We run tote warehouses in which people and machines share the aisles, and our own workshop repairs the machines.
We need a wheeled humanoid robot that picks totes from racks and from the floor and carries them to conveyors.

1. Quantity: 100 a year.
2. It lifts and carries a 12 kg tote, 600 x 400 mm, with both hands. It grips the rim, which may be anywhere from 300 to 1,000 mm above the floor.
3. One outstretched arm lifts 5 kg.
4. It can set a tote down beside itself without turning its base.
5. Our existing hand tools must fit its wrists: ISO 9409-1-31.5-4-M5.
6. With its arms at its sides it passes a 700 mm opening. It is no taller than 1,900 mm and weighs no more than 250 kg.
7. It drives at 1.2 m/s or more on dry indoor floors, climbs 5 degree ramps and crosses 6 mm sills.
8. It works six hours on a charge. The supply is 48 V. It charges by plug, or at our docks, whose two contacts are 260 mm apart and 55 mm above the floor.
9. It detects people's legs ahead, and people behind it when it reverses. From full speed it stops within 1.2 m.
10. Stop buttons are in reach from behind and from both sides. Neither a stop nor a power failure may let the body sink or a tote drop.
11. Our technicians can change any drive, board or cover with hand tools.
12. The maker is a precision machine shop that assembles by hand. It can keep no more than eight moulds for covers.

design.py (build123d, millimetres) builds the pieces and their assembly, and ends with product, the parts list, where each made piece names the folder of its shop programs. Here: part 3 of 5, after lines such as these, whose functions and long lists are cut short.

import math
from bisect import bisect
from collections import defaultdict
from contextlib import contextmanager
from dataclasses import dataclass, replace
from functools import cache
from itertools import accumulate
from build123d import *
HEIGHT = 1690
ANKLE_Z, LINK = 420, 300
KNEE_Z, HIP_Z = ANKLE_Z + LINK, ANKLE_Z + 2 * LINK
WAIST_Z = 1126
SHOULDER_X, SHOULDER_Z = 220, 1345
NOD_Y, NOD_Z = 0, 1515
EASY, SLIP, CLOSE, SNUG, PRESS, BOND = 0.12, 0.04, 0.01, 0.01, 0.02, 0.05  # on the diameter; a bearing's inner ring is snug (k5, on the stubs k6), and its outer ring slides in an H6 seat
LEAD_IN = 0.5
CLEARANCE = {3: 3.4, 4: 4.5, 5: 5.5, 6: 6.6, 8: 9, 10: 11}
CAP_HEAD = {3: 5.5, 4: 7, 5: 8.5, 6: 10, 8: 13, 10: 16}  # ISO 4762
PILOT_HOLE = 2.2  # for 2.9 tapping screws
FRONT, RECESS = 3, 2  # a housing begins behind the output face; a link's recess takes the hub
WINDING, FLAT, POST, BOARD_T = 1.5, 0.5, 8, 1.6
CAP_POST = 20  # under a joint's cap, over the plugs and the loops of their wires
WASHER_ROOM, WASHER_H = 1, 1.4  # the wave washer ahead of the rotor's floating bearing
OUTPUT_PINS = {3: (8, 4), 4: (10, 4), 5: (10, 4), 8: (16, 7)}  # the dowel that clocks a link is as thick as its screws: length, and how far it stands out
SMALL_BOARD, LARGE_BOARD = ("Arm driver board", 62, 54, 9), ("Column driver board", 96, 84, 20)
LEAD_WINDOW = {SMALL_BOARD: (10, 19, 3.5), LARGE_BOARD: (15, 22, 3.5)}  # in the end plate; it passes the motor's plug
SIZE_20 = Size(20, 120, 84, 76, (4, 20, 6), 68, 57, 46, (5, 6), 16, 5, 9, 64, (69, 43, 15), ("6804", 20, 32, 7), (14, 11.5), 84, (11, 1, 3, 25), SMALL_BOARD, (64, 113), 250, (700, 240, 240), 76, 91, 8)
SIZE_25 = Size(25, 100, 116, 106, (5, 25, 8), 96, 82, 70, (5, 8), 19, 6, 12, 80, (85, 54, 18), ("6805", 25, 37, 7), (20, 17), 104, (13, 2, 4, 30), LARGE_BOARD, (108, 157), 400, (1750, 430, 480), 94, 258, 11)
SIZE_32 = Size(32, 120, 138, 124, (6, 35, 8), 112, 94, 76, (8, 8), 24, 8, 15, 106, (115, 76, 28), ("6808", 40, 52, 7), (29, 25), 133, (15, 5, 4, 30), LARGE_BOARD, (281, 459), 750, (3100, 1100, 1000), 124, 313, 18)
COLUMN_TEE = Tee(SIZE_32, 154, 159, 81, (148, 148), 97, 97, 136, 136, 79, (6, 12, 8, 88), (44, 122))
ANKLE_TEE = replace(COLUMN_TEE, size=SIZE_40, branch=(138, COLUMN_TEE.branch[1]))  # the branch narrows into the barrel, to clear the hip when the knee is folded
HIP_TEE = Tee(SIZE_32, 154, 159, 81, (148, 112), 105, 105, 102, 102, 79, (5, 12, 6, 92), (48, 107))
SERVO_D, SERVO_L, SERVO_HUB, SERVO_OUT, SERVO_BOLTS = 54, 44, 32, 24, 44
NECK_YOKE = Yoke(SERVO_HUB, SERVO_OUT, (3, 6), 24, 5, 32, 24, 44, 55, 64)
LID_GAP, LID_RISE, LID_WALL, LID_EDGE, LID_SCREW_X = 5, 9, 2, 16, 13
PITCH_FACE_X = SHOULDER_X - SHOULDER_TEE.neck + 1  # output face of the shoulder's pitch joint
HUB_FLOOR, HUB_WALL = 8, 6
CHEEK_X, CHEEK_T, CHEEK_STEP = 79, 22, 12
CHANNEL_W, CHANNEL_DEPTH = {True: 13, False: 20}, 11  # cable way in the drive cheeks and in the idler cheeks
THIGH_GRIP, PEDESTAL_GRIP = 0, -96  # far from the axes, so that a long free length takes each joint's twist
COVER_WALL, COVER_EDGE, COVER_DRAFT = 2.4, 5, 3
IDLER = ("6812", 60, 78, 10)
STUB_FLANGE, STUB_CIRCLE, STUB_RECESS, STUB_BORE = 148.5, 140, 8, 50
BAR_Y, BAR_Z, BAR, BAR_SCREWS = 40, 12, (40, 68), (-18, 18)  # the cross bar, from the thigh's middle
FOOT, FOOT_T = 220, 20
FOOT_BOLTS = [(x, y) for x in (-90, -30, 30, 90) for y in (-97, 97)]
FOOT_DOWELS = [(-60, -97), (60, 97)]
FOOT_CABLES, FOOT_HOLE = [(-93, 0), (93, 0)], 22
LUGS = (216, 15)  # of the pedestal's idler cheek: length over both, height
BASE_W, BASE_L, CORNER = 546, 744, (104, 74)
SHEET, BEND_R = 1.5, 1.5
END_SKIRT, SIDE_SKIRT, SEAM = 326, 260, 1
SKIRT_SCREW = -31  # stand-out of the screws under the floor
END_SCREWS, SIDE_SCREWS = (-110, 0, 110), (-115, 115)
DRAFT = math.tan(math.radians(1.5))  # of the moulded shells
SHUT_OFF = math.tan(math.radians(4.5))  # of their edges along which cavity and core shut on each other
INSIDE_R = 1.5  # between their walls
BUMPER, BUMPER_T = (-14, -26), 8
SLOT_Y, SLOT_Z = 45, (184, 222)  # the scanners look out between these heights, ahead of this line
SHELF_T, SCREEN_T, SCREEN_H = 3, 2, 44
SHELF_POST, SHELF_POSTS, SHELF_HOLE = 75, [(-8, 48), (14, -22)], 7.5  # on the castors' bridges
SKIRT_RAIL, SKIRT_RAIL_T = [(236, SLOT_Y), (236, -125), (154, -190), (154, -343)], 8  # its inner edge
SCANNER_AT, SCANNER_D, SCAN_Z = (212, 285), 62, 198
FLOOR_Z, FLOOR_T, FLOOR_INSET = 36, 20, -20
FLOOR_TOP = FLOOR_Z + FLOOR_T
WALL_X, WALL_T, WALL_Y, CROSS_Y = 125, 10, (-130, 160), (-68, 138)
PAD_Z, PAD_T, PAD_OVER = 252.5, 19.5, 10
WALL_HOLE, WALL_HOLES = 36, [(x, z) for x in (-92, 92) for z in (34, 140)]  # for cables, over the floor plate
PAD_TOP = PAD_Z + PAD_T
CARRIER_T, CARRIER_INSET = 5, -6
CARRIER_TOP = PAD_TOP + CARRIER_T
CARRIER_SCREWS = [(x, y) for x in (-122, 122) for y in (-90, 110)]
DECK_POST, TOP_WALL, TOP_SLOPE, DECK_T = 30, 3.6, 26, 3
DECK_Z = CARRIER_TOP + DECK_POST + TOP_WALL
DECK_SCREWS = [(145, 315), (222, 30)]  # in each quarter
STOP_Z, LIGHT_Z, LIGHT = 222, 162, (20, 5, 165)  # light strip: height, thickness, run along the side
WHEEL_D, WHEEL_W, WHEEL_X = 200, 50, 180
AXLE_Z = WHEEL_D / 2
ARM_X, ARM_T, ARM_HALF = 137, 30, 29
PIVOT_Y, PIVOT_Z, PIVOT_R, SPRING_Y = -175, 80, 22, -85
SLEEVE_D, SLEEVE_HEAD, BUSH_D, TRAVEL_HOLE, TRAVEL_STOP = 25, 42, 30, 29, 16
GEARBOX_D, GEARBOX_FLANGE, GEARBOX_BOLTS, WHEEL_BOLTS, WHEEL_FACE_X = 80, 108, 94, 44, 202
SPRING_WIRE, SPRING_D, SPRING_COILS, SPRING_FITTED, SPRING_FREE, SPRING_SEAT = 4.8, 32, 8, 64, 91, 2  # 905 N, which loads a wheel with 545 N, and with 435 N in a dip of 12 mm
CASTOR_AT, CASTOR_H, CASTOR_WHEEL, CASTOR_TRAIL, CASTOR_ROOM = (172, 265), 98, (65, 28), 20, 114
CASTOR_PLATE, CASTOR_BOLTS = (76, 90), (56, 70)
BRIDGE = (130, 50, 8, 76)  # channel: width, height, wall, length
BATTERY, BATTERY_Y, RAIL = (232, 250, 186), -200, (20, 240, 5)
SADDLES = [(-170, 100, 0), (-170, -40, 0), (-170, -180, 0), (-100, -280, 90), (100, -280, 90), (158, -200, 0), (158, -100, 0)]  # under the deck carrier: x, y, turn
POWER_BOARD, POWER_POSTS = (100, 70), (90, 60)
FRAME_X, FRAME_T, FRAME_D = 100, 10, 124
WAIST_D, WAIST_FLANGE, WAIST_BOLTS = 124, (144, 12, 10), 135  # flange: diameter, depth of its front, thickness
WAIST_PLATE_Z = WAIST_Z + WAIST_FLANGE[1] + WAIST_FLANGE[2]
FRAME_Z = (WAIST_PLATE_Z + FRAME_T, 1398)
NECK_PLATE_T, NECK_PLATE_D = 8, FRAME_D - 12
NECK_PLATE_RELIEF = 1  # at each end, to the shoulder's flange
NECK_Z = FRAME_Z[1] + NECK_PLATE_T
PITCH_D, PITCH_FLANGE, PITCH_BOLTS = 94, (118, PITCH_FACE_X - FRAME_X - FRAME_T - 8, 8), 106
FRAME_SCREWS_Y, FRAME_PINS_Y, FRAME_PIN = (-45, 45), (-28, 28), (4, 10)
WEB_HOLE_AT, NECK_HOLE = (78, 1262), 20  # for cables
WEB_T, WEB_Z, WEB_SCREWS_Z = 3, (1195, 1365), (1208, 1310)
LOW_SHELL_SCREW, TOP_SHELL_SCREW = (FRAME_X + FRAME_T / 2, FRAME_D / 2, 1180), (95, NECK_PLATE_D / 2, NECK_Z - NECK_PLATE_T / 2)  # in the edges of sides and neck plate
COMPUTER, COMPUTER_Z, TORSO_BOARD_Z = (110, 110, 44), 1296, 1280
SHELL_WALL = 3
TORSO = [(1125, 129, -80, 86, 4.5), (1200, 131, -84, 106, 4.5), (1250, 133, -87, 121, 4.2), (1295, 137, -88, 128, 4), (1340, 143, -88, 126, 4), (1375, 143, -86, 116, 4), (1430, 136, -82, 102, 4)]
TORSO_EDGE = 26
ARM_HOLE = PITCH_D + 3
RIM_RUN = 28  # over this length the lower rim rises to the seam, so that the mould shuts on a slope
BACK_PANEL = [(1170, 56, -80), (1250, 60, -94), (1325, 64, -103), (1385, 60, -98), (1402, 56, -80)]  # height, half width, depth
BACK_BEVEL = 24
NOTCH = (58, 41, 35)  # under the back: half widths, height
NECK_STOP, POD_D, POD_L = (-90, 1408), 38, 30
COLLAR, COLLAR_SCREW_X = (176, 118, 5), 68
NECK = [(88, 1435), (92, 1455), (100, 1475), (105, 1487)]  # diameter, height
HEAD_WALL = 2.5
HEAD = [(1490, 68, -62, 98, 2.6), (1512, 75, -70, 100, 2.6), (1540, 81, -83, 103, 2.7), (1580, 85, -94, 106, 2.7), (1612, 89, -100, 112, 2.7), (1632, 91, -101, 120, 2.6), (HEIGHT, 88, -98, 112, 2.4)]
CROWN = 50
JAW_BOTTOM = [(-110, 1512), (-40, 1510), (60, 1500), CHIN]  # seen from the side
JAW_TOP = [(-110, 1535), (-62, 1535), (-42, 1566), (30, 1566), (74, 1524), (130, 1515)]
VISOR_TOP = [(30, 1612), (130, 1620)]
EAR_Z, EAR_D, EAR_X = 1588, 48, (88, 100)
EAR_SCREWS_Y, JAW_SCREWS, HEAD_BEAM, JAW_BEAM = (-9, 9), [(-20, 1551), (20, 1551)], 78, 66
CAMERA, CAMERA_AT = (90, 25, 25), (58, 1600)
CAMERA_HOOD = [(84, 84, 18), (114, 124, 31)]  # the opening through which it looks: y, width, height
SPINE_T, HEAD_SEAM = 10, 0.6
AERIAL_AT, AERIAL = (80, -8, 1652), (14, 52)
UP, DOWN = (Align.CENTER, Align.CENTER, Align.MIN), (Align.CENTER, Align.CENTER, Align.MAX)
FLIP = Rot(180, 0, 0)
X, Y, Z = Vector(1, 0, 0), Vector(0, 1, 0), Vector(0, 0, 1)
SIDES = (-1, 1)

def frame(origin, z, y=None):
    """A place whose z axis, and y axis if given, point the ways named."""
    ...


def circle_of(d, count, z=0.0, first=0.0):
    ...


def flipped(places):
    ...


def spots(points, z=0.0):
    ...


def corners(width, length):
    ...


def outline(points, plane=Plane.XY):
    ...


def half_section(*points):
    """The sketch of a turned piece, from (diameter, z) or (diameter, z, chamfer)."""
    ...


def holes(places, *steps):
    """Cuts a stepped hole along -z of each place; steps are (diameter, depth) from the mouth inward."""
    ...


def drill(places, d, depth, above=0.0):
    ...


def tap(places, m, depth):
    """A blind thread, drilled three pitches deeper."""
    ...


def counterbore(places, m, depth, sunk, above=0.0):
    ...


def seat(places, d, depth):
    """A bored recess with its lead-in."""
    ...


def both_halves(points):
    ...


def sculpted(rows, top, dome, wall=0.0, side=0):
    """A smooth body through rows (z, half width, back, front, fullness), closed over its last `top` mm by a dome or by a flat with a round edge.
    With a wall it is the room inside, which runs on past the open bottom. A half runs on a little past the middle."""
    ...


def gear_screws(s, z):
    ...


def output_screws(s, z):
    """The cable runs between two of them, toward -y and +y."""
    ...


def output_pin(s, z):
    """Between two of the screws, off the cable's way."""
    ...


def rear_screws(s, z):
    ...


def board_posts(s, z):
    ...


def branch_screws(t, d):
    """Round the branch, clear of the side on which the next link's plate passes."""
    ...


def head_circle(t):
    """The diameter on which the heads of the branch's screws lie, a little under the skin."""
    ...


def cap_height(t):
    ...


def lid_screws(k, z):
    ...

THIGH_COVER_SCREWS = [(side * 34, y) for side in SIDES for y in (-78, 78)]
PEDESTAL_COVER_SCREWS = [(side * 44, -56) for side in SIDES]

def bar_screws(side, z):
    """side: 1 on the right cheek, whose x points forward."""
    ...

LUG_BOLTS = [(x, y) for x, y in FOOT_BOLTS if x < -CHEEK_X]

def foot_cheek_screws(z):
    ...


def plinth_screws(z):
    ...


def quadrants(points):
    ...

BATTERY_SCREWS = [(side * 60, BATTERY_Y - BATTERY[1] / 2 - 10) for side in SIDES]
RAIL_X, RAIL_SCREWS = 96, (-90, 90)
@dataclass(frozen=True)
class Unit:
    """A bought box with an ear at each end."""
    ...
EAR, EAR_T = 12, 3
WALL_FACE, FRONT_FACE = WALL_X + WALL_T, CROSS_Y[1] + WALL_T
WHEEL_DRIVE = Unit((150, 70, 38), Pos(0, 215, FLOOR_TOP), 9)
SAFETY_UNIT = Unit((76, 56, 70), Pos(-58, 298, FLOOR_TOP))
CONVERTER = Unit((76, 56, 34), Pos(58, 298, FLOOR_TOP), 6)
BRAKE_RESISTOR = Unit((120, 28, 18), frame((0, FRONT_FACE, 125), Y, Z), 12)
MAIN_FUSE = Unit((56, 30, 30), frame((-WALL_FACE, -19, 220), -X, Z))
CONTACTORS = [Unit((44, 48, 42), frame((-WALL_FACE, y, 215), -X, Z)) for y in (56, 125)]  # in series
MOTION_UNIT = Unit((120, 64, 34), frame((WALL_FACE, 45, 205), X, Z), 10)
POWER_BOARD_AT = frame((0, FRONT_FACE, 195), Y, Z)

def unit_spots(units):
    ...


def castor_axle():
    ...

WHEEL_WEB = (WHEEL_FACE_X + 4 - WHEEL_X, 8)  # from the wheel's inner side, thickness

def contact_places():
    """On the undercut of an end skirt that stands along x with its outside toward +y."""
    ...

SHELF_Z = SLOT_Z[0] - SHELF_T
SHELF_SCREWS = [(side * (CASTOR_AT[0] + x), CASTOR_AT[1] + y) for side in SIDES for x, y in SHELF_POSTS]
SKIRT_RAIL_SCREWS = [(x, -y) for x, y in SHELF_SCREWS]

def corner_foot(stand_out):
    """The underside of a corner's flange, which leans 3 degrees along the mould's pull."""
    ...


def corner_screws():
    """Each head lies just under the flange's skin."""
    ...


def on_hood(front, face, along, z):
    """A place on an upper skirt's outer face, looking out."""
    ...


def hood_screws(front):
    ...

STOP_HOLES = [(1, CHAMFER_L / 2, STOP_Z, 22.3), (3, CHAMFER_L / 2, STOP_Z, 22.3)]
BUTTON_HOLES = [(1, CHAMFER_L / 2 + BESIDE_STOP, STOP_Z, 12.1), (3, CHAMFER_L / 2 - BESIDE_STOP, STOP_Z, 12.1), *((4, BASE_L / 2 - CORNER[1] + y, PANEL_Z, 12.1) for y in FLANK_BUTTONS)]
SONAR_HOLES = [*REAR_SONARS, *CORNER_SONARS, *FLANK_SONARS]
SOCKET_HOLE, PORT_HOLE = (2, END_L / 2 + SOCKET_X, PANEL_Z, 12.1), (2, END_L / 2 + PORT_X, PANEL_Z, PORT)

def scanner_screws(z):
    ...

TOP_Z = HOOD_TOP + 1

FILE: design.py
@cache
def make_stop_contacts():
    """Two normally closed contacts on the button's nut."""
    with BuildPart() as block:
        revolve(half_section((22, 0), (28, 0), (28, -12), (24, -12), (24, -34, 2), (0, -34), (0, -13), (22, -13)), Axis.Z)
    return block.part


@cache
def make_round_fitting(cup):
    """A snap-in button or ultrasonic sensor, or with a cup a socket."""
    face = [(9, 2), (9, -8), (0, -8)] if cup else [(10, 2), (10, 3, 0.5), (0, 3)]
    with BuildPart() as fitting:
        revolve(half_section((0, -22), (11, -22), (11, -7), (12.9, -SHEET - 0.05), (12, -SHEET - 0.05), (12, 0), (15, 0), (15, 2, 0.7), *face), Axis.Z)
    return fitting.part


@cache
def make_snap_in_block(size, depth, pockets):
    """A snap-in port or contact block with barbs on its sides toward -x and +x."""
    w, h = size
    with BuildPart() as block:
        Box(w - 0.1, h - 0.1, depth, align=DOWN)
        Box(w + 3, h + 3, 1.2, align=UP)
        extrude(outline([(-w / 2 - 0.4, -SHEET - 0.05), (w / 2 + 0.4, -SHEET - 0.05), (w / 2 - 0.1, -5), (0.1 - w / 2, -5)], Plane.XZ), h / 4, both=True)
        if pockets:
            with Locations((0, 0, 1.2)):
                with GridLocations(0, h / pockets, 1, pockets):
                    Box(w - 4, h / pockets - 4, 9, align=DOWN, mode=Mode.SUBTRACT)
    return block.part


# ================================================================ torso
def frame_screws(z):
    return spots([(side * (FRAME_X + FRAME_T / 2), y) for side in SIDES for y in FRAME_SCREWS_Y], z)


def frame_pins(z):
    return spots([(side * (FRAME_X + FRAME_T / 2), y) for side in SIDES for y in FRAME_PINS_Y], z)


FLOOR_SCREWS = [(side * 86, 0) for side in SIDES]


@cache
def make_waist_plate():
    with BuildPart() as plate:
        with BuildSketch():
            x, y = FRAME_X + FRAME_T, FRAME_D / 2
            Polygon(*both_halves([(40, -72), (x, -y), (x + 4, 8 - y), (x + 4, y - 8), (x, y), (40, 72)]), align=None)
        extrude(amount=FRAME_T)
        seat([FLIP], WAIST_D, FRAME_T)
        drill(circle_of(WAIST_BOLTS, 6, FRAME_T), CLEARANCE[5], FRAME_T)
        drill(frame_screws(FRAME_T), CLEARANCE[6], FRAME_T)
        drill(frame_pins(FRAME_T), FRAME_PIN[0] - PRESS, FRAME_T)
        drill(spots(FLOOR_SCREWS, FRAME_T), 4, FRAME_T)
    return plate.part


@cache
def make_torso_side():
    """Drawn flat about the shoulder's axis; y is up."""
    low, high = (z - SHOULDER_Z for z in FRAME_Z)
    with BuildPart() as side:
        with BuildSketch():
            with Locations((0, (low + high) / 2)):
                Rectangle(FRAME_D, high - low)
            with Locations((0, (low - PITCH_D / 2) / 2 - 2)):
                RectangleRounded(FRAME_D - 48, 84, 14, mode=Mode.SUBTRACT)
        extrude(amount=FRAME_T)
        seat([Pos(0, 0, FRAME_T)], PITCH_D, FRAME_T)
        drill(circle_of(PITCH_BOLTS, 6, FRAME_T), 5, FRAME_T)
        tap([frame((x, low, FRAME_T / 2), -Y) for x in FRAME_SCREWS_Y], 6, 12)
        drill([frame((x, low, FRAME_T / 2), -Y) for x in FRAME_PINS_Y], FRAME_PIN[0] + SLIP, FRAME_PIN[1] - 2)
        tap([frame((x, high, FRAME_T / 2), Y) for x in FRAME_SCREWS_Y], 4, 10)
        tap([frame((way * FRAME_D / 2, z - SHOULDER_Z, FRAME_T / 2), way * X) for way in SIDES for z in (*WEB_SCREWS_Z, LOW_SHELL_SCREW[2])], 4, 9)
    return side.part


def servo_screws(z):
    return circle_of(SERVO_BOLTS, 4, z, 45)


NECK_CABLE_AT = (-44, -36)


@cache
def make_neck_plate():
    with BuildPart() as plate:
        with BuildSketch() as sketch:
            Rectangle(2 * (FRAME_X + FRAME_T - NECK_PLATE_RELIEF), NECK_PLATE_D)
            with Locations((0, -FRAME_D / 2)):
                Rectangle(44, 56, mode=Mode.SUBTRACT)
            fillet(sketch.vertices(), 5)
        extrude(amount=NECK_PLATE_T)
        drill([*frame_screws(NECK_PLATE_T)], CLEARANCE[4], NECK_PLATE_T)
        drill(servo_screws(NECK_PLATE_T), CLEARANCE[3], NECK_PLATE_T)
        drill(spots([(0, 0), NECK_CABLE_AT], NECK_PLATE_T), NECK_HOLE, NECK_PLATE_T)
        drill(spots([(side * COLLAR_SCREW_X, 0) for side in SIDES], NECK_PLATE_T), 4, NECK_PLATE_T)
        tap([frame((x, y, NECK_PLATE_T / 2), y * Y) for x, y in quadrants([TOP_SHELL_SCREW[:2]])], 4, 9)
    return plate.part


def web_screws(z):
    return spots([(side * (FRAME_X + FRAME_T / 2), y) for side in SIDES for y in WEB_SCREWS_Z], z)


def computer_screws(z):
    return spots(corners(COMPUTER[0] - 14, COMPUTER[1] - 14), z)


SPEAKER = Unit((56, 26, 16), frame((0, FRAME_D / 2 + WEB_T, 1216), Y, Z), 7, (3, 6))


@cache
def make_web(front):
    """Drawn flat; y is the height over the floor."""
    with BuildPart() as web:
        with BuildSketch():
            with Locations((0, sum(WEB_Z) / 2)):
                RectangleRounded(2 * (FRAME_X + FRAME_T), WEB_Z[1] - WEB_Z[0], 4)
            with Locations(*((side * WEB_HOLE_AT[0], WEB_HOLE_AT[1]) for side in SIDES)):
                Circle(WALL_HOLE / 2, mode=Mode.SUBTRACT)
        extrude(amount=WEB_T)
        drill(web_screws(WEB_T), CLEARANCE[4], WEB_T)
        if front:
            drill([Pos(0, COMPUTER_Z) * place for place in computer_screws(WEB_T)], CLEARANCE[4], WEB_T)
            drill(spots([(p.X, p.Z) for p in unit_spots([SPEAKER])], WEB_T), SPEAKER.screw[0], WEB_T)
        else:
            drill([Pos(0, TORSO_BOARD_Z) * place for place in spots(corners(*POWER_POSTS), WEB_T)], 3, WEB_T)
    return web.part


@cache
def make_computer():
    """A vision computer with its heat sink and fan."""
    with BuildPart() as computer:
        Box(*COMPUTER, align=UP)
        fillet(computer.edges().filter_by(Axis.Z), 6)
        holes([Pos(0, 0, COMPUTER[2])], (70, 0), (70, 10))
        with Locations((0, 0, COMPUTER[2] - 10)):
            Cylinder(13, 9, align=UP)
            with PolarLocations(22, 7):
                Box(24, 2, 8, align=UP, rotation=(0, 0, 25))
        drill(flipped(computer_screws(0)), 4, 9)
    return computer.part


@cache
def torso_body(side, wall=0.0):
    return sculpted(TORSO, TORSO_EDGE, False, wall, side)


def back_panel_body(wall):
    """The flat, raised panel on the back, with its bevelled flanks."""
    rows = [(z, half - wall / 4, depth + wall) for z, half, depth in BACK_PANEL]
    with BuildPart() as panel:
        for z, half, depth in rows:
            reach = 58
            flank = depth + reach * math.tan(math.radians(BACK_BEVEL))
            add(outline([(-half, depth), (half, depth), (half + reach, flank), (half + reach + 4, -40), (-half - reach - 4, -40), (-half - reach, flank)], Plane.XY.offset(z)))
        loft(ruled=True)
    return panel.part


def shell_screws(side, out):
    return [frame((way * x, side * (y + out), z), side * Y) for way in SIDES for x, y, z in (LOW_SHELL_SCREW, TOP_SHELL_SCREW)]


def neck_stop():
    return frame((0, *NECK_STOP), -Y, Z)


def neck_opening(z):
    with BuildSketch(Plane.XY.offset(z)) as sketch:
        SlotOverall(COLLAR[0] - 16, COLLAR[1] - 14)
    return sketch.sketch


def rim_relief(side, depth):
    """What lies under a shell's lower rim beside the seam, seen from the side."""
    bottom = TORSO[0][0]
    return outline([(0, bottom + RIM_RUN * SHUT_OFF), (0, bottom - depth), (side * RIM_RUN, bottom - depth), (side * RIM_RUN, bottom)][::side], Plane.YZ)


def drafted(places, d, length, mode=Mode.ADD):
    """A boss or a hole that widens along +z of each place."""
    with Locations(*places):
        Cone(d / 2, d / 2 + length * DRAFT / 2, length, align=UP, mode=mode)

@cache
def torso_skin(side):
    """The outside of a shell, with the wells for its screws; the back has the raised panel and the stop button's pod."""
    with BuildPart() as skin:
        add(torso_body(side))
        split(bisect_by=Plane((0, 0, 0), z_dir=side * Y))
        if side < 0:
            add(back_panel_body(0))
            drafted([neck_stop() * FLIP], POD_D, POD_L)
            drafted([neck_stop()], POD_D + 2, POD_L, Mode.SUBTRACT)
        drafted(shell_screws(side, SHELL_WALL), CAP_HEAD[4] + 1, 70, Mode.SUBTRACT)
    return skin.part


def arm_hole():
    """Round, but for the last few degrees before the seam, where its edge runs on straight for the mould."""
    r = ARM_HOLE / 2
    tip = r * math.hypot(1, SHUT_OFF)
    with BuildSketch(Plane.YZ) as hole:
        with Locations((0, SHOULDER_Z)):
            Polygon((0, -tip), (tip / SHUT_OFF, 0), (0, tip), (-tip / SHUT_OFF, 0), align=None)
        fillet(hole.vertices().group_by(Axis.Y)[1], r)
    return hole.sketch


@cache
def torso_room(side):
    with BuildPart() as room:
        add(torso_body(side, SHELL_WALL))
        if side < 0:
            add(back_panel_body(SHELL_WALL))
            drafted([neck_stop() * FLIP * Pos(0, 0, SHELL_WALL)], POD_D - 2 * SHELL_WALL, 2 * POD_L)
        drafted(shell_screws(side, 0), CAP_HEAD[4] + 6, 70, Mode.SUBTRACT)
        bosses = room.faces().filter_by(GeomType.CONE).filter_by(lambda face: abs(face.center().X) > POD_D)
        fillet(bosses.edges().filter_by(GeomType.BSPLINE), INSIDE_R)
    return room.part


@cache
def make_torso_shell(side):
    """side 1: the chest, with its vents; -1: the back."""
    with BuildPart() as shell:
        add(torso_skin(side))
        add(torso_room(side), mode=Mode.SUBTRACT)
        drill(shell_screws(side, SHELL_WALL), CLEARANCE[4], SHELL_WALL)
        extrude(arm_hole(), 2 * SHOULDER_X, both=True, mode=Mode.SUBTRACT)
        extrude(rim_relief(side, SHELL_WALL), SHOULDER_X, both=True, mode=Mode.SUBTRACT)
        extrude(neck_opening(TORSO[-1][0] - 8), 10, mode=Mode.SUBTRACT)
        if side < 0:
            drill([neck_stop()], 22.3, SHELL_WALL)
            low, high, rise = NOTCH
            bottom = TORSO[0][0]
            extrude(outline([(-low, bottom), (low, bottom), (high, bottom + rise), (-high, bottom + rise)], Plane.XZ.offset(50)), 60, dir=-Y, mode=Mode.SUBTRACT)
        else:
            with BuildSketch(Plane.XZ.offset(-90)):
                with Locations((0, COMPUTER_Z)):
                    with GridLocations(0, 11, 1, 6):
                        SlotOverall(84, 4.5)
            extrude(amount=-60, mode=Mode.SUBTRACT)
    return shell.part


TRAY_Z = (TORSO[0][0] - 4, TORSO[0][0] + NOTCH[2] + 4)


@cache
def make_torso_floor():
    """The black tray that closes the torso below, and shows in the notch of the back."""
    low, high = TRAY_Z
    with BuildPart() as tray:
        for inset, z, mode in ((0, low, Mode.ADD), (LID_WALL, low + LID_WALL, Mode.SUBTRACT)):
            with BuildSketch(Plane.XY.offset(z)) as sketch:
                Polygon(*both_halves([(56, inset - 75.5), (96, inset - 69.5), (119 - inset, -46), (119 - inset, 46), (96, 74 - inset), (56, 80 - inset)]), align=None)
                fillet(sketch.vertices(), 24 - inset)
            extrude(amount=high - z, mode=mode)
        with Locations((0, 0, WAIST_PLATE_Z - 1)):
            Box(BASE_W, FRAME_D + 22, high, align=UP, mode=Mode.SUBTRACT)
            with GridLocations(2 * FRAME_X, 0, 2, 1):
                Box(FRAME_X, BASE_W, high, align=UP, mode=Mode.SUBTRACT)
        with Locations(*spots(FLOOR_SCREWS, low)):
            Cylinder(6.5, WAIST_PLATE_Z - low, align=UP)
        drill([Pos(0, 0, high)], HIP_TEE.branch[1] + 8, high - low)
        counterbore(flipped(spots(FLOOR_SCREWS, low)), 4, WAIST_PLATE_Z - low, WAIST_PLATE_Z - low - 4)
    return tray.part


# ================================================================ neck and head
@cache
def make_neck_servo():
    """A bought actuator; z = 0 is its output face."""
    with BuildPart() as servo:
        revolve(half_section((SERVO_HUB + 0.06, -FRONT), (SERVO_D, -FRONT, 1), (SERVO_D, -FRONT - SERVO_L, 1), (8, -FRONT - SERVO_L), (8, -12), (SERVO_HUB + 0.06, -12)), Axis.Z)
        drill(flipped(servo_screws(-FRONT - SERVO_L)), 3, 7)
    return servo.part


@cache
def make_neck_servo_output():
    with BuildPart() as output:
        revolve(half_section((8, 0), (SERVO_HUB - SLIP, 0, LEAD_IN), (SERVO_HUB - SLIP, -11.95), (8, -11.95)), Axis.Z)
        drill(output_screws(NECK_YOKE, 0), 3, 9)
    return output.part


def collar_screws(z):
    return spots([(side * COLLAR_SCREW_X, 0) for side in SIDES], z)


@cache
def make_neck_collar():
    """A brim that lies on the shoulders, and the sleeve in which the neck turns."""
    top = TORSO[-1][0] + 0.8
    with BuildPart() as collar:
        with BuildSketch(Plane.XY.offset(top)):
            RectangleRounded(*COLLAR[:2], 44)
        extrude(amount=COLLAR[2])
        fillet(collar.edges().group_by(Axis.Z)[-1], COLLAR[2] - 1)
        with BuildSketch(Plane.XZ):
            with BuildLine():
                skin = Spline(*((d / 2, z) for d, z in NECK))
                Polyline(skin @ 0, (0, NECK[0][1]), (0, NECK[-1][1]), skin @ 1)
            make_face()
        revolve(axis=Axis.Z)
        revolve(half_section((0, top), (NECK[0][0] - 5, top), *((d - 5, z) for d, z in NECK), (0, NECK[-1][1])), Axis.Z, mode=Mode.SUBTRACT)
        with Locations(*collar_screws(NECK_Z)):
            Cylinder(6.5, top + 1 - NECK_Z, align=UP)
        counterbore(collar_screws(NECK_Z + 4), 4, 4, 0, top + COLLAR[2] - NECK_Z)
        drill([Pos(*NECK_CABLE_AT, top + COLLAR[2])], 15, COLLAR[2], 1)
    return collar.part


@cache
def head_body(wall=0.0):
    return sculpted(HEAD, CROWN, True, wall)


def side_view(points):
    """All that lies inside an outline (y, z), across the head."""
    return Solid.extrude(outline(points, Plane.YZ.offset(-150)).face(), X * 300)


def head_skin(region):
    with BuildPart() as skin:
        add(head_body())
        add(side_view(region), mode=Mode.INTERSECT)
        add(head_body(HEAD_WALL), mode=Mode.SUBTRACT)
    return skin.part


def head_width(y, z):
    a, b = next((a, b) for a, b in zip(HEAD, HEAD[1:]) if a[0] <= z <= b[0])
    _, half, back, front, n = (u + (v - u) * (z - a[0]) / (b[0] - a[0]) for u, v in zip(a, b))
    return half * (1 - abs(y / (front if y > 0 else back)) ** n) ** (1 / n)


def ear_screws(side, x):
    return [frame((side * x, y, EAR_Z), side * X) for y in EAR_SCREWS_Y]


def jaw_fixings(side, x):
    return [frame((side * x, y, z), side * X) for y, z in JAW_SCREWS]


@cache
def make_helmet():
    above = [(y, z + HEAD_SEAM) for y, z in JAW_TOP[:4]]
    with BuildPart() as helmet:
        add(head_skin([*above, *VISOR_TOP, (130, HEIGHT + 10), (-110, HEIGHT + 10)]))
        for side in SIDES:
            with Locations(frame((side * HEAD_BEAM, 0, EAR_Z), side * X)):
                Cylinder(EAR_D / 2 - 4, EAR_X[0] - HEAD_BEAM, align=UP)
            drill([frame((side * EAR_X[1], 0, EAR_Z), side * X)], EAR_D + 1, EAR_X[1] - EAR_X[0])
            drill(ear_screws(side, EAR_X[0]), CLEARANCE[3], EAR_X[0] - HEAD_BEAM)
        with Locations(AERIAL_AT):
            Cylinder(AERIAL[0] / 2 + 1, 14, align=DOWN)
        holes([Pos(AERIAL_AT)], (AERIAL[0] + 2, -30), (AERIAL[0] + 2, 0), (6 + BOND, 0), (6 + BOND, 20))
    return helmet.part


@cache
def make_jaw_cover(side):
    """One half of the white band round the head's lower edge."""
    with BuildPart() as jaw:
        add(head_skin([*JAW_BOTTOM, *reversed(JAW_TOP)]))
        split(bisect_by=Plane((side * HEAD_SEAM / 2, 0, 0), z_dir=side * X))
        for place, (y, z) in zip(jaw_fixings(side, JAW_BEAM), JAW_SCREWS):
            with Locations(place):
                Cylinder(5.5, head_width(y, z) - JAW_BEAM - 1.2, align=UP)
        counterbore(jaw_fixings(side, JAW_BEAM + 3), 3, 3, 0, 30)
    return jaw.part


def camera_hood(wall):
    with BuildPart() as hood:
        for y, width, high in CAMERA_HOOD:
            with BuildSketch(Plane(frame((0, y, CAMERA_AT[1]), Y, Z))):
                RectangleRounded(width + 2 * wall, high + 2 * wall, 6 + wall)
        loft(ruled=True)
    return hood.part


@cache
def make_visor():
    """A hood runs in to the camera's face, so that nothing stands before its lenses."""
    with BuildPart() as visor:
        add(head_body())
        add(side_view([*((y, z + HEAD_SEAM) for y, z in JAW_TOP[3:]), *reversed(VISOR_TOP)]), mode=Mode.INTERSECT)
        add(head_body(HEAD_WALL) - camera_hood(LID_WALL), mode=Mode.SUBTRACT)
        add(camera_hood(0), mode=Mode.SUBTRACT)
    return visor.part


@cache
def make_ear():
    high = EAR_X[1] - EAR_X[0]
    with BuildPart() as ear:
        Cylinder(EAR_D / 2, high, align=UP)
        fillet(ear.edges().sort_by(Axis.Z)[-1], 6)
        counterbore(spots([(y, 0) for y in EAR_SCREWS_Y], high), 3, high, high - 3)
    return ear.part


NOD_REAR = NECK_YOKE.centre - FRONT - SERVO_L  # the nodding servo's rear face


def nod_frame():
    return frame((NECK_YOKE.centre, NOD_Y, NOD_Z), X, Z)


def camera_screws(y):
    return [frame((side * 22.5, y, CAMERA_AT[1]), -Y) for side in SIDES]


@cache
def make_head_frame():
    """A spine on the nodding servo, with beams to the ears and the jaw, and an arm for the camera."""
    with BuildPart() as spine:
        with BuildSketch(Plane.YZ.offset(NOD_REAR)):
            with Locations((NOD_Y, NOD_Z)):
                Circle(SERVO_D / 2)
                Rectangle(SERVO_D, EAR_Z + 8 - NOD_Z, align=(Align.CENTER, Align.MIN))
        extrude(amount=-SPINE_T)
        with Locations((0, 0, EAR_Z)):
            Box(2 * HEAD_BEAM, 30, 12)
        with Locations(*((0, y, z) for y, z in JAW_SCREWS)):
            Box(2 * JAW_BEAM, 10, 10)
        with Locations((0, CAMERA_AT[0], EAR_Z - 5)):
            Box(62, 5, CAMERA_AT[1] - EAR_Z + 15, align=(Align.CENTER, Align.MAX, Align.MIN))
        with Locations((0, 0, EAR_Z)):
            Box(20, CAMERA_AT[0], 10, align=(Align.CENTER, Align.MIN, Align.CENTER))
        drill([nod_frame() * place for place in servo_screws(-FRONT - SERVO_L)], CLEARANCE[3], SPINE_T)
        drill([nod_frame() * Pos(0, 0, -FRONT - SERVO_L)], 14, SPINE_T)
        drill(camera_screws(CAMERA_AT[0] - 5), CLEARANCE[3], 5)
        for side in SIDES:
            drill([*ear_screws(side, HEAD_BEAM), *jaw_fixings(side, JAW_BEAM)], PILOT_HOLE, 12)
    return spine.part


@cache
def make_camera():
    """A stereo depth camera that looks along +z."""
    width, high, depth = CAMERA
    with BuildPart() as camera:
        with BuildSketch():
            SlotOverall(width, high)
        extrude(amount=depth)
        drill(spots([(x, 0) for x in (-32, -12, 18, 32)], depth), 9, 1)
        drill(flipped(spots([(side * 22.5, 0) for side in SIDES])), 3, 6)
    return camera.part


@cache
def make_aerial():
    with BuildPart() as aerial:
        revolve(half_section((0, -12), (6, -12), (6, 0), (AERIAL[0], 0), (AERIAL[0], AERIAL[1], 3), (0, AERIAL[1])), Axis.Z)
    return aerial.part


# ================================================================ where each copy goes, and in which order
at = defaultdict(list)  # piece: its places
bodies = defaultdict(list, base=[])
joins, joints, couples, drives, stops, springs, wheels, tools, order = ([] for _ in range(9))
open_steps = [order]
FRAMES = {}  # joint: size, the housing's place, the bodies of housing and output
HOUSINGS = {}  # piece: the size of its joint
SIDE_NAME = {-1: "left", 1: "right"}
LOCKED, PATCHED = ", thread lock", ", nylon patch"


def listed(vector):
    return [round(v, 3) + 0.0 for v in Vector(vector)]


def axis_of(place):
    return place.z_axis.direction


def new(piece, place, body):
    at[piece].append(place)
    bodies[body].append(f"{piece}-{len(at[piece])}")
    return bodies[body][-1]


def put(copies, way, travel):
    open_steps[-1].append({"put": copies} | ({"from": listed(way), "travel": travel} if open_steps[-1] else {}))
    return copies


def fit(piece, place, body, way=Z, travel=150):
    return put([new(piece, place, body)], way, travel)[0]


def fasten(piece, places, body, travel=60):
    """Screws or posts, each along its own axis; those that point the same way go in at one step."""
    ways = defaultdict(list)
    for place in places:
        ways[tuple(listed(axis_of(place)))].append(new(piece, place, body))
    return [copy for way, copies in ways.items() for copy in put(copies, way, travel)]


def bolt(piece, places, body, travel=60):
    """Screws that carry load get medium thread lock."""
    return fasten(piece + LOCKED, places, body, travel)


def screw_on(piece, places, body, travel=60):
    """Those of covers, boards and electrical units have a nylon patch, as thread lock cracks plastics."""
    return fasten(piece + PATCHED, places, body, travel)


def within(place, places):
    return [place * p for p in places]


@contextmanager
def group(name, way=Z, travel=200):
    """Built aside, then brought in as one."""
    open_steps.append([])
    yield
    steps = open_steps.pop()
    open_steps[-1].append({"group": name, "steps": steps})
    first = not any("put" in step for step in open_steps[-1])
    open_steps[-1].append({"put": ["@" + name]} | ({} if first else {"from": listed(way), "travel": travel}))


def hinge(name, on, moves, place, axis, limits=None, **more):
    joints.append({"name": name, "type": "hinge", "on": on, "moves": moves, "at": listed(place.position), "axis": listed(axis)} | ({"range": list(limits)} if limits else {}) | more)


def fit_bearing(bearing, place, outer_body, inner_body, way, travel=100):
    rings = [new(f"Bearing {bearing[0]} outer ring", place, outer_body), new(f"Bearing {bearing[0]} inner ring", place, inner_body)]
    return put(rings, way, travel)


def fit_bush(hole, length, place, plate, body):
    joins.append([fit(f"Cable bush {hole}x{length}", place, body, axis_of(place), length + 5), plate, "press"])


def build_joint(name, s, housing, place, output_place, case, output, inverted, axis, limits, speed, cap=None):
    """One driven joint. The housing is on the body `case`; `inverted` if that is the body which the joint moves."""
    n, out, rotor_body = s.core.n, axis_of(place), name + " rotor"
    reach = s.board_back + 60
    hinge(name, *((output, case) if inverted else (case, output)), place, axis, limits)
    hinge(rotor_body, case, rotor_body, place * Pos(0, 0, -s.motor), axis)
    FRAMES[name], HOUSINGS[housing] = (s, place, case, output), s
    shell = fit(housing, place, case)
    stator = fit(f"Stator {n}", place, case, -out, reach)
    fit(f"Wave washer {s.bearing[2]}", place * Pos(0, 0, -s.front_bearing - (WASHER_H - WASHER_ROOM) / 2), case, -out, reach)
    with group(rotor_body, -out, reach):
        shaft = fit(f"Rotor shaft {n}", place, rotor_body)
        rotor = fit(f"Rotor {n}", place, rotor_body, -out, 70)
        front = fit_bearing(s.bearing, place * Pos(0, 0, -s.motor), case, rotor_body, out, 40)
        bush = fit(f"Tube bush {n}", place, rotor_body, -out, 20)
        plate = fit(f"End plate {n}", place, case, -out, 40)
        sleeve = fit(f"Lead sleeve {LEAD_WINDOW[s.board][1]}x{s.bearing[3]}", place * Pos(-s.lead_r, 0, -s.shoulder), case, -out, 20)
        rear = fit_bearing(s.bearing, place * Pos(0, 0, -s.plate_end), case, rotor_body, -out, 40)
        hub = fit(f"Brake hub {n}", place, rotor_body, -out, 30)
    put([new(f"Brake {n}", place, case), new(f"Brake disc {n}", place, rotor_body)], -out, reach)
    bolt("Cap screw M{}x{}".format(*s.brake[2:]), within(place, rear_screws(s, -s.brake_end)), case, reach)
    # The wave generator comes loose with its gear. It is pressed on in the open, by its hub, while the shaft's rear end stands on the anvil; the gear then slides over it.
    generator, _ = put([new(f"Wave generator {s.n}", place, rotor_body), new(f"Inner seal {s.n}", place, rotor_body)], out, s.seat + 20)
    length, proud = OUTPUT_PINS[s.out_bolt[0]]
    # Dowel and cable tube are pressed in on the bench, with a hollow anvil under the output ring's boss in the flexspline's cup, so that no force passes the rollers.
    with group(name + " gear", out, reach):
        ring, cup, *_ = put([new(f"Crossed-roller inner ring {s.n}", output_place, output), new(f"Flexspline {s.n}", output_place, output), new(f"Circular spline {s.n}", place, case),
                             new(f"Crossed-roller outer ring {s.n}", place, case), new(f"Lip seal {s.n}", place, case)], out, reach)
        pin = fasten(f"Dowel {s.out_bolt[0]}x{length}", within(output_place, output_pin(s, proud - length)), output, 20)[0]
        tube = fit(f"Cable tube {n}", output_place, output, out, reach)
    bolt("Cap screw M{}x{}".format(*s.bolt), within(place, gear_screws(s, -s.nose)), case)
    fasten("Standoff M3x8", within(place, board_posts(s, -s.brake_end)), case, reach)
    fast_ring = fit(f"Motor encoder ring {n}", place, rotor_body, -out, reach)
    slow_ring = fit(f"Output encoder ring {n}", output_place, output, -out, reach)
    card = fit(s.board[0], place * Pos(0, 0, -s.board_face) * FLIP, case, -out, reach)
    if s.board == SMALL_BOARD:
        joins.append([fit("Wire grommet", place * Pos(0, 0, -s.board_back) * FLIP, case, -out, reach), card, "press"])
    fasten(f"Standoff M3x{CAP_POST}" if cap else "Cap screw M3x6" + PATCHED, within(place, board_posts(s, -s.board_back)), case, reach)
    if cap:
        fit(f"Joint cap {n}", place, case, -out, 30)
        screw_on("Countersunk screw M3x10", within(place, board_posts(s, -cap_height(cap))), case)
    joins.extend([[rotor, shaft, "glue"], [stator, shell, "glue"]])  # motor epoxy; the stator's is cured at 120 C, so the housing squeezes it at every working temperature
    joins.extend([*pair, "press"] for pair in ((front[1], shaft), (rear[1], shaft), (bush, shaft), (hub, shaft), (generator, shaft), (fast_ring, shaft), (tube, ring), (pin, ring), (slow_ring, tube), (sleeve, plate)))
    couples.append({"follows": rotor_body, "drive": name, "ratio": s.ratio if inverted else -s.ratio, "between": [generator, cup], "unit": True})
    drives.append({"joint": name, "by": [stator, rotor], "rated": s.torque[0], "peak": s.torque[1], "speed": speed, "brake": True})
    return shell


def fit_unit(piece, unit, body="base"):
    fit(piece, unit.place, body, axis_of(unit.place), 100)
    screw_on("Cap screw M{}x{}".format(*unit.screw), within(unit.place, unit.screws(EAR_T)), body)


def fit_power_board(piece, place, body):
    fasten("Standoff M3x8", within(place, spots(corners(*POWER_POSTS))), body)
    fit(piece, place * Pos(0, 0, POST), body, axis_of(place), 60)
    screw_on("Cap screw M3x6", within(place, spots(corners(*POWER_POSTS), POST + BOARD_T)), body)


def fit_stop_button(place, body, wall, legend):
    out = axis_of(place)
    if legend:
        fit("Stop legend plate", place, body, out, 30)
    fit("Stop button", place * Pos(0, 0, legend), body, out, 40)
    fit("Stop contact block", place * Pos(0, 0, -wall), body, -out, 30)


# ---------------------------------------------------------------- base
SPRING_Z = AXLE_Z + ARM_HALF + SPRING_SEAT
BRACKET_Z = SPRING_Z + SPRING_FITTED + SPRING_SEAT
TURNS = {1: Location(), -1: Rot(0, 0, 180)}


def build_frame():
    floor = fit("Floor plate", Pos(0, 0, FLOOR_Z), "base")
    cross = [fit(piece, frame((0, y, FLOOR_TOP), Y, Z), "base", Z, 50) for piece, y in zip(("Rear cross wall", "Front cross wall"), CROSS_Y)]
    walls = [fit(SIDE_NAME[side].title() + " wall", frame((side * (WALL_X + WALL_T / 2) - WALL_T / 2, 0, FLOOR_TOP), X, Z), "base", side * X, 50) for side in SIDES]
    pad = fit("Pedestal pad", Pos(0, 0, PAD_Z), "base", Z, 50)
    joins.extend([wall, other, "weld"] for wall in (*walls, *cross) for other in (floor, pad))
    joins.extend([wall, other, "weld"] for wall in walls for other in cross)
    for side, wall in zip(SIDES, walls):
        joins.append([fit("Spring bracket", Pos(side * WALL_FACE, SPRING_Y, BRACKET_Z) * TURNS[side], "base", side * X, 50), wall, "weld"])
    for x, y in quadrants([CASTOR_AT]):
        joins.append([fit("Castor bridge", Pos(x, y, FLOOR_TOP + BRIDGE[1]) * FLIP, "base", Z, 50), floor, "weld"])
    joins.extend([pin, pad, "press"] for pin in fasten("Dowel 8x30", spots(FOOT_DOWELS, PAD_TOP - 16), "base"))
    for x, z in WALL_HOLES:
        fit_bush(WALL_HOLE, WALL_T, frame((x, FRONT_FACE, FLOOR_TOP + z), Y), cross[1], "base")


def wheel_frame(side):
    return frame((side * WHEEL_X, 0, AXLE_Z), side * X, Z)


def build_running_gear():
    for x, y in quadrants([CASTOR_AT]):
        name, place = f"{'front' if y > 0 else 'rear'} {SIDE_NAME[x // abs(x)]} castor", Pos(x, y, CASTOR_H)
        castor = put([new("Castor plate", place, "base"), new("Castor fork", place, name), new("Castor wheel", place * castor_axle(), name + " wheel")], -Z, 120)
        bolt("Cap screw M6x12", within(place, flipped(spots(corners(*CASTOR_BOLTS), -4))), "base", 100)
        hinge(name, "base", name, place, Z)
        hinge(name + " wheel", name, name + " wheel", place * castor_axle(), X)
        wheels.append([name + " wheel", castor[2]])
    for side in SIDES:
        name, wheel, out = SIDE_NAME[side] + " swing arm", SIDE_NAME[side] + " wheel", side * X
        face, middle = frame((side * (ARM_X + ARM_T), 0, AXLE_Z), out, Z), side * (ARM_X + ARM_T / 2)
        with group(name, out):
            arm = fit("Swing arm", frame((middle - ARM_T / 2, 0, AXLE_Z), X, Z), name)
            joins.append([fit("Pivot bush", Pos(0, PIVOT_Y, PIVOT_Z - AXLE_Z) * face * FLIP, name, -out, 40), arm, "press"])
            fit("Spring seat", Pos(middle, SPRING_Y, SPRING_Z - SPRING_SEAT), name, Z, 20)
            bolt("Cap screw M8x20", [Pos(middle, SPRING_Y, SPRING_Z - SPRING_SEAT + 12)], name)
            spring = fit("Suspension spring", Pos(middle, SPRING_Y, SPRING_Z), "base", Z, 30)  # tied down to its fitted length until the arm is in
            fit("Spring seat", Pos(middle, SPRING_Y, BRACKET_Z) * FLIP, "base", Z, 20)
        pivot, limit = (frame((side * WALL_FACE, y, z), out) for y, z in ((PIVOT_Y, PIVOT_Z), (SPRING_Y, AXLE_Z)))
        fit("Pivot sleeve", pivot, "base", out, 60)
        bolt("Cap screw M10x35", [pivot * Pos(0, 0, 25)], "base")
        stop = fit("Stop sleeve", limit, "base", out, 60)
        bolt("Cap screw M8x40", [limit * Pos(0, 0, ARM_T)], "base")
        bolt("Cap screw M8x20", [Pos(middle, SPRING_Y, BRACKET_Z + WALL_T)], "base", 25)  # its end guides the upper seat
        motor = put([new("Wheel motor", face, name), new("Wheel motor flange", face, wheel)], out, 260)
        bolt("Cap screw M6x20", within(face, circle_of(GEARBOX_BOLTS, 6, 8, 30)), name)
        swing = round(math.degrees((TRAVEL_HOLE - TRAVEL_STOP) / 2 / (limit.position - pivot.position).length), 2)
        hinge(name, "base", name, Pos(middle, PIVOT_Y, PIVOT_Z), X, (-swing, swing))
        hinge(wheel, name, wheel, wheel_frame(side), X)
        stops.extend({"joint": name, "at": end * swing, "between": [arm, stop]} for end in SIDES)
        springs.append({"copy": spring, "from": [name, [middle, SPRING_Y, SPRING_Z]], "to": ["base", [middle, SPRING_Y, SPRING_Z + SPRING_FITTED]]})
        drives.append({"joint": wheel, "by": motor, "rated": 24, "peak": 60, "speed": 860, "brake": True})


def build_electrics():
    for side in SIDES:
        rail = Pos(side * RAIL_X, BATTERY_Y, FLOOR_TOP)
        fit("Battery rail", rail, "base", -Y, 300)
        screw_on("Countersunk screw M4x12", within(rail, spots([(0, y) for y in RAIL_SCREWS], RAIL[2] - 1)), "base")
    fit("Battery", Pos(0, BATTERY_Y, FLOOR_TOP + RAIL[2]), "base", -Y, 320)
    bolt("Cap screw M8x20", spots(BATTERY_SCREWS, FLOOR_TOP + 12), "base")
    for piece, unit in (("Brake resistor", BRAKE_RESISTOR), ("Wheel servo drive", WHEEL_DRIVE), ("Safety controller", SAFETY_UNIT), ("Voltage converter", CONVERTER), ("Main fuse", MAIN_FUSE),
                        *(("Main contactor", contactor) for contactor in CONTACTORS), ("Motion controller", MOTION_UNIT)):
        fit_unit(piece, unit)
    fit_power_board("Power board", POWER_BOARD_AT, "base")


def fit_wheels():
    for side in SIDES:
        wheel, rim = SIDE_NAME[side] + " wheel", wheel_frame(side)
        wheels.append([wheel, fit("Drive wheel", rim, wheel, side * X, 100)])
        bolt("Cap screw M6x16", within(rim, circle_of(WHEEL_BOLTS, 6, sum(WHEEL_WEB))), wheel)


def build_base_covers():
    for side in SIDES:
        for piece, place, length, holes_at in ((("Rear skirt", "Front skirt")[side > 0], TURNS[side] * Pos(0, BASE_L / 2), END_SKIRT, END_SCREWS),
                                               ("Side skirt", Rot(0, 0, -90 * side) * Pos(0, BASE_W / 2), SIDE_SKIRT, SIDE_SCREWS)):
            with group(f"{piece} {SIDE_NAME[side]}".lower(), place.y_axis.direction, 60):
                skirt = fit(piece, place, "base")
                joins.append([fit("End bumper" if length == END_SKIRT else "Side bumper", place * Pos(0, sum(BUMPER) / 2, FLOOR_Z - SHEET), "base", -Z, 20), skirt, "glue"])
                for spot in within(place, contact_places()) if piece == "Rear skirt" else ():
                    joins.append([fit("Charging contact", spot, "base", axis_of(spot), 20), skirt, "snap"])
            screw_on("Button screw M4x10", within(place, flipped(spots([(x, SKIRT_SCREW) for x in holes_at], FLOOR_Z - SHEET))), "base")
    for a, b in corners(2, 2):
        turn = {(1, 1): Location(), (-1, -1): Rot(0, 0, 180), (1, -1): FLIP, (-1, 1): Rot(0, 180, 0)}[a, b]
        out = Vector(a, b).normalized()
        with group(f"{'front' if b > 0 else 'rear'} {SIDE_NAME[a]} corner", out, 80):
            corner = fit("Skirt corner A" if a == b else "Skirt corner B", TURNS[b], "base")
            joins.append([fit("Corner bumper", Pos(0, 0, corner_foot(sum(BUMPER) / 2) - BUMPER_T / 2) * turn, "base", -Z, 20), corner, "glue"])
            if b < 0:
                joins.append([fit("Light strip", Pos(0, 0, LIGHT_Z + LIGHT[0] / 2) * turn, "base", out, 30), corner, "glue"])
        screw_on("Countersunk screw M4x12", [Pos(a * p.X, b * p.Y, p.Z) * FLIP for p in (place.position for place in corner_screws())], "base")
    fasten(f"Standoff M6x{SHELF_POST}", spots([*SHELF_SCREWS, *SKIRT_RAIL_SCREWS], SHELF_Z - SHELF_POST), "base")
    fit("Skirt rail", Pos(0, 0, SHELF_Z), "base")
    bolt("Cap screw M6x16", spots(SKIRT_RAIL_SCREWS, SHELF_Z + SKIRT_RAIL_T), "base")
    with group("scanner slot"):
        shelf = fit("Scanner shelf", Pos(0, 0, SHELF_Z), "base")
        screen = fit("Scanner screen", Pos(0, 0, SLOT_Z[0]), "base", Z, 20)
        joins.extend([[screen, shelf, "weld"], [fit("Scanner roof", Pos(0, 0, SLOT_Z[0] + SCREEN_H), "base", Z, 20), screen, "weld"]])
    bolt("Cap screw M6x12", spots(SHELF_SCREWS, SLOT_Z[0]), "base", 70)
    with group("deck carrier"):
        carrier = fit("Deck carrier", Pos(0, 0, PAD_TOP), "base")
        joins.extend([fit("Cable saddle", Pos(x, y, PAD_TOP) * Rot(0, 0, turn), "base", -Z, 20), carrier, "glue"] for x, y, turn in SADDLES)
        for side in SIDES:
            place = Pos(side * SCANNER_AT[0], SCANNER_AT[1], PAD_TOP)
            put([new("Laser scanner", place, "base"), new("Laser scanner window", place * Pos(0, 0, SCAN_Z - PAD_TOP), "base")], -Z, 20)
            screw_on("Cap screw M4x10", within(place, scanner_screws(CARRIER_T)), "base")
    bolt("Cap screw M6x12", spots(CARRIER_SCREWS, CARRIER_TOP), "base")
    fit("Front hood", Location(), "base", Y, 400)
    with group("rear panel", -Y, 480):
        panel = fit("Rear panel", Location(), "base")
        for hole in STOP_HOLES:
            fit_stop_button(on_hood(False, *hole[:3]), "base", SHEET, 1)
        for piece, hole in (*(("Panel button", hole) for hole in BUTTON_HOLES), *(("Ultrasonic sensor", hole) for hole in SONAR_HOLES), ("Charging socket", SOCKET_HOLE), ("Service port", PORT_HOLE)):
            place = on_hood(False, *hole[:3])
            joins.append([fit(piece, place, "base", axis_of(place), 30), panel, "snap"])
    screw_on("Button screw M4x6", [*hood_screws(True), *hood_screws(False)], "base")
    fasten(f"Standoff M4x{DECK_POST}", spots(quadrants(DECK_SCREWS), CARRIER_TOP), "base")


def build_deck():
    """Each half slides in round the standing column."""
    for side, deck in zip(SIDES, ("Rear deck", "Front deck")):
        fit("Top cover", Pos(0, 0, TOP_Z) * TURNS[side], "base", side * Y, 400)
        fit(deck, Pos(0, 0, DECK_Z), "base", side * Y, 400)
    screw_on("Countersunk screw M4x12", spots(quadrants(DECK_SCREWS), DECK_Z + DECK_T), "base")
    for side in SIDES:
        place = Pos(0, 0, DECK_Z + DECK_T) * TURNS[side]
        fit("Foot cover", place, "base", side * Y, 160)
        screw_on("Cap screw M3x6", within(place, plinth_screws(3)), "base")


# ---------------------------------------------------------------- column
def column_frame(z, branch):
    return frame((COLUMN_TEE.centre, 0, z), X, branch)


def cheek_frame(side, z):
    return frame((side * CHEEK_X, 0, z), side * X, Z)


COLUMN_HOUSINGS = {ANKLE_TEE: "Ankle housing", COLUMN_TEE: "Column housing", HIP_TEE: "Hip housing"}


def build_column_joint(name, t, z, branch, case, output, inverted, limits, speed):
    place = column_frame(z, branch)
    housing = build_joint(name, t.size, COLUMN_HOUSINGS[t], place, column_frame(z, Z), case, output, inverted, -X, limits, speed)
    rear = place * Pos(0, 0, STUB_RECESS - t.rear) * FLIP
    stub = fit("Bearing stub", rear, case, -X, 30)
    bolt("Cap screw M4x12", within(rear, circle_of(STUB_CIRCLE, 6, 4)), case)
    _, inner = fit_bearing(IDLER, rear * Pos(0, 0, STUB_RECESS + 2), output, case, -X, 20)
    joins.append([inner, stub, "press"])
    return housing


def fasten_cheek(z, body):
    bolt("Cap screw M8x25", within(cheek_frame(1, z), output_screws(SIZE_32, CHEEK_T - 9)), body)


def fit_band(piece, z, housing, body):
    band = new(piece, Pos(0, 0, z) * Rot(0, 0, 90), body)
    open_steps[-1].append({"put": [band], "in_place": "wound"})
    joins.append([band, housing, "glue"])  # self-adhesive: it is peeled off to reach the screws under it, and a new one laid

def build_column():
    """Knee and hip give 459 N m at peak, the ankle 647: more than the 585 at which the robot would tip, so it holds each pose in which the robot stands.
    A tote of 12 kg asks 210 N m of the ankle on the floor and 240 deep in a shelf, of its rated 372. The controller keeps its standing load within the 315 N m
    up to which the rear castors stay down, and the tilting moment at the waist within 258 N m."""
    t = COLUMN_TEE
    foot = Pos(0, 0, PAD_TOP)
    with group("pedestal"):
        ankle = build_column_joint("ankle", ANKLE_TEE, ANKLE_Z, Z, "shank", "base", True, (0, 85), 45)
        pedestal = {1: fit("Pedestal drive cheek", cheek_frame(1, ANKLE_Z), "base", X, 20)}
        fasten_cheek(ANKLE_Z, "base")
        plate = fit("Pedestal foot", foot, "base", -Z, 20)
        bolt("Cap screw M10x30", within(foot, foot_cheek_screws(10.5)), "base")
        for place in within(foot, flipped(spots(FOOT_CABLES))):
            fit_bush(FOOT_HOLE, FOOT_T, place, plate, "base")
    bolt("Cap screw M10x35", within(foot, spots([spot for spot in FOOT_BOLTS if spot not in LUG_BOLTS], FOOT_T)), "base")
    pedestal[-1] = fit("Pedestal idler cheek", cheek_frame(-1, ANKLE_Z), "base", -X, 20)
    bolt("Cap screw M10x50", within(foot, spots(LUG_BOLTS, FOOT_T + LUGS[1])), "base")
    shank = fit("Shank tube", Pos(0, 0, ANKLE_Z + LINK / 2) * Rot(0, 0, 90), "shank", Z, 40)
    bolt("Countersunk screw M6x12", within(column_frame(ANKLE_Z, Z), branch_screws(t, head_circle(t))), "shank", 20)
    with group("knee", Z, 40):
        knee = build_column_joint("knee", t, KNEE_Z, -Z, "shank", "thigh", False, (-150, 0), 60)
    bolt("Countersunk screw M6x12", within(column_frame(KNEE_Z, -Z), branch_screws(t, head_circle(t))), "shank", 20)
    joins.extend([shank, housing, "glue"] for housing in (ankle, knee))  # retaining compound fills the spigots' play, and bears 3.2 MPa at the 800 N m of the ankle's brake
    fit_band("Shank band", ANKLE_Z + t.screw[3], ankle, "shank")
    fit_band("Shank band", KNEE_Z - t.screw[3], knee, "shank")
    middle = KNEE_Z + LINK / 2
    thigh = {1: fit("Thigh drive cheek", cheek_frame(1, middle), "thigh", X, 20)}
    fasten_cheek(KNEE_Z, "thigh")
    fit("Cross bar", frame((-CHEEK_X, BAR_Y, middle + BAR_Z), X, Z), "thigh", -X, 40)
    with group("hip", -X, 40):
        hip = build_column_joint("hip", HIP_TEE, HIP_Z, Z, "pelvis", "thigh", True, (-20, 100), 60)
    fasten_cheek(HIP_Z, "thigh")
    thigh[-1] = fit("Thigh idler cheek", cheek_frame(-1, middle), "thigh", -X, 20)
    for side in SIDES:
        bolt("Cap screw M8x25", within(cheek_frame(side, middle), bar_screws(side, CHEEK_T - 9)), "thigh")
        for piece, cheek, z, holes_at, grip, body in (("Thigh cover", thigh, middle, THIGH_COVER_SCREWS, THIGH_GRIP, "thigh"), ("Pedestal cover", pedestal, ANKLE_Z, PEDESTAL_COVER_SCREWS, PEDESTAL_GRIP, "base")):
            place = frame((side * (CHEEK_X + CHEEK_T - CHANNEL_DEPTH), 0, z + grip), -side * Z, side * X)
            joins.append([fit("Bus grip" if side > 0 else "Trunk grip", place, body, side * X, 20), cheek[side], "glue"])
            fit(piece, cheek_frame(side, z), body, side * X, 40)
            screw_on("Button screw M4x10", within(cheek_frame(side, z), spots(holes_at, CHEEK_T + COVER_WALL)), body)
    return hip


# ---------------------------------------------------------------- torso, arms and head
def pitch_frame(side, y=-Z):
    return frame((side * PITCH_FACE_X, 0, SHOULDER_Z), side * X, y)


def web_frame(side):
    return frame((0, side * FRAME_D / 2, 0), side * Y, Z)


def yaw_frame(y=Y):
    return frame((0, NOD_Y, NECK_Z + FRONT + SERVO_L), Z, y)


TORSO_BOARD_AT = frame((0, -FRAME_D / 2, TORSO_BOARD_Z), Y, Z)


def build_torso(hip):
    waist, hub = frame((0, 0, WAIST_Z), -Z, -Y), frame((0, 0, WAIST_Z), -Z, X)
    plate = Pos(0, 0, WAIST_PLATE_Z)
    with group("torso", Z, 60):
        build_joint("waist", SIZE_25, "Waist housing", waist, hub, "torso", "pelvis", True, Z, (-90, 90), 90)
        spigot = fit("Waist hub", hub, "pelvis", -Z, 20)
        bolt("Cap screw M5x16", within(hub, output_screws(SIZE_25, HUB_FLOOR)), "pelvis")
        deck = fit("Waist plate", plate, "torso")
        joins.extend([pin, deck, "press"] for pin in fasten("Dowel {}x{}".format(*FRAME_PIN), within(plate, frame_pins(FRAME_T - 6)), "torso", 20))
        bolt("Cap screw M5x20", within(plate, circle_of(WAIST_BOLTS, 6, FRAME_T)), "torso")
        for side in SIDES:
            fit("Torso side", frame((side * FRAME_X, 0, SHOULDER_Z), side * X, Z), "torso", Z, 20)
        bolt("Cap screw M6x20", within(plate, flipped(frame_screws(0))), "torso")
        fit("Torso floor", Location(), "torso", -Z, 80)
        screw_on("Cap screw M4x12", flipped(spots(FLOOR_SCREWS, WAIST_PLATE_Z - 4)), "torso")
    bolt("Countersunk screw M5x12", within(column_frame(HIP_Z, Z), branch_screws(HIP_TEE, head_circle(HIP_TEE))), "pelvis", 20)
    joins.append([spigot, hip, "glue"])  # a retaining compound of medium strength, which lets go when warmed
    fit_band("Waist band", HIP_Z + HIP_TEE.screw[3], hip, "pelvis")
    for side in SIDES:
        name = SIDE_NAME[side]
        with group(name + " shoulder pitch", side * X):
            build_joint(name + " shoulder pitch", SIZE_20, "Shoulder pitch housing", pitch_frame(side), pitch_frame(side, Y), "torso", name + " shoulder", False, X, (-170, 170), 120)
        bolt("Cap screw M5x16", within(pitch_frame(side), circle_of(PITCH_BOLTS, 6, -PITCH_FLANGE[1])), "torso")
    for side in SIDES:
        place = web_frame(side)
        with group(("rear", "front")[side > 0] + " web", side * Y, 80):
            web = fit(("Rear web", "Front web")[side > 0], place, "torso")
            if side > 0:
                fit_bush(WALL_HOLE, WEB_T, frame((WEB_HOLE_AT[0], FRAME_D / 2 + WEB_T, WEB_HOLE_AT[1]), Y), web, "torso")
                fit("Vision computer", place * Pos(0, COMPUTER_Z, WEB_T), "torso", Y, 20)
                bolt("Cap screw M4x10", within(place * Pos(0, COMPUTER_Z), flipped(computer_screws(0))), "torso")
                fit_unit("Speaker", SPEAKER, "torso")
            else:
                fit_power_board("Torso power board", TORSO_BOARD_AT, "torso")
        screw_on("Button screw M4x10", within(place, web_screws(WEB_T)), "torso")


def fit_neck_servo(name, place, output_place, case, output, inverted, axis, limits, way):
    servo = put([new("Neck servo", place, case), new("Neck servo output", output_place, output)], way, 20)
    hinge(name, *((output, case) if inverted else (case, output)), place, axis, limits)
    drives.append({"joint": name, "by": servo, "rated": 4, "peak": 8, "speed": 120, "brake": False})


def build_head():
    plate, nod = Pos(0, 0, FRAME_Z[1]), nod_frame()
    with group("neck plate", Z, 40):
        neck = fit("Neck plate", plate, "torso")
        for place in within(plate, flipped(spots([(0, 0), NECK_CABLE_AT]))):
            fit_bush(NECK_HOLE, NECK_PLATE_T, place, neck, "torso")
        fit_neck_servo("neck yaw", yaw_frame(), yaw_frame(X), "torso", "neck", False, Z, (-90, 90), Z)
        bolt("Cap screw M3x12", within(plate, flipped(servo_screws(0))), "torso")
    bolt("Cap screw M4x16", within(plate, frame_screws(NECK_PLATE_T)), "torso")
    thick = NECK_YOKE.far - NECK_YOKE.near - RECESS
    fit_bush(NECK_YOKE.way, thick, yaw_frame() * Pos(0, 0, thick), fit("Neck yoke", nod, "neck", Z, 20), "neck")
    bolt("Cap screw M3x12", within(yaw_frame(X), output_screws(NECK_YOKE, thick)), "neck")
    fit("Neck collar", Location(), "torso")
    screw_on("Cap screw M4x12", collar_screws(NECK_Z + 4), "torso")
    with group("head frame", -X, 40):
        fit("Head frame", Location(), "head")
        fit_neck_servo("neck pitch", nod, nod, "head", "neck", True, -X, (-25, 45), X)
        bolt("Cap screw M3x16", within(nod, flipped(servo_screws(-FRONT - SERVO_L - SPINE_T))), "head")
        fit("Depth camera", frame((0, *CAMERA_AT), Y, Z), "head", Y, 20)
        bolt("Cap screw M3x10", camera_screws(CAMERA_AT[0] - 5), "head")
    bolt("Cap screw M3x12", within(nod, output_screws(NECK_YOKE, NECK_YOKE.top)), "neck")
    with group("helmet"):
        helmet = fit("Helmet", Location(), "head")
        joins.append([fit("Aerial", Pos(AERIAL_AT), "head", Z, 30), helmet, "glue"])
        joins.append([fit("Visor", Location(), "head", Y, 100), helmet, "glue"])
    for side in SIDES:
        fit(SIDE_NAME[side].title() + " jaw cover", Location(), "head", side * X, 100)
        fasten("Tapping screw 2.9x9.5", jaw_fixings(side, JAW_BEAM + 3), "head")
        fit("Ear cap", frame((side * EAR_X[0], 0, EAR_Z), side * X, Z), "head", side * X, 20)
        fasten("Tapping screw 2.9x22", ear_screws(side, EAR_X[0] + 3), "head")


def fit_yoke_cover(piece, k, place, body, screw):
    fit(piece, place, body, axis_of(place), 30)
    fasten(screw, within(place, lid_screws(k, k.top + 3)), body)
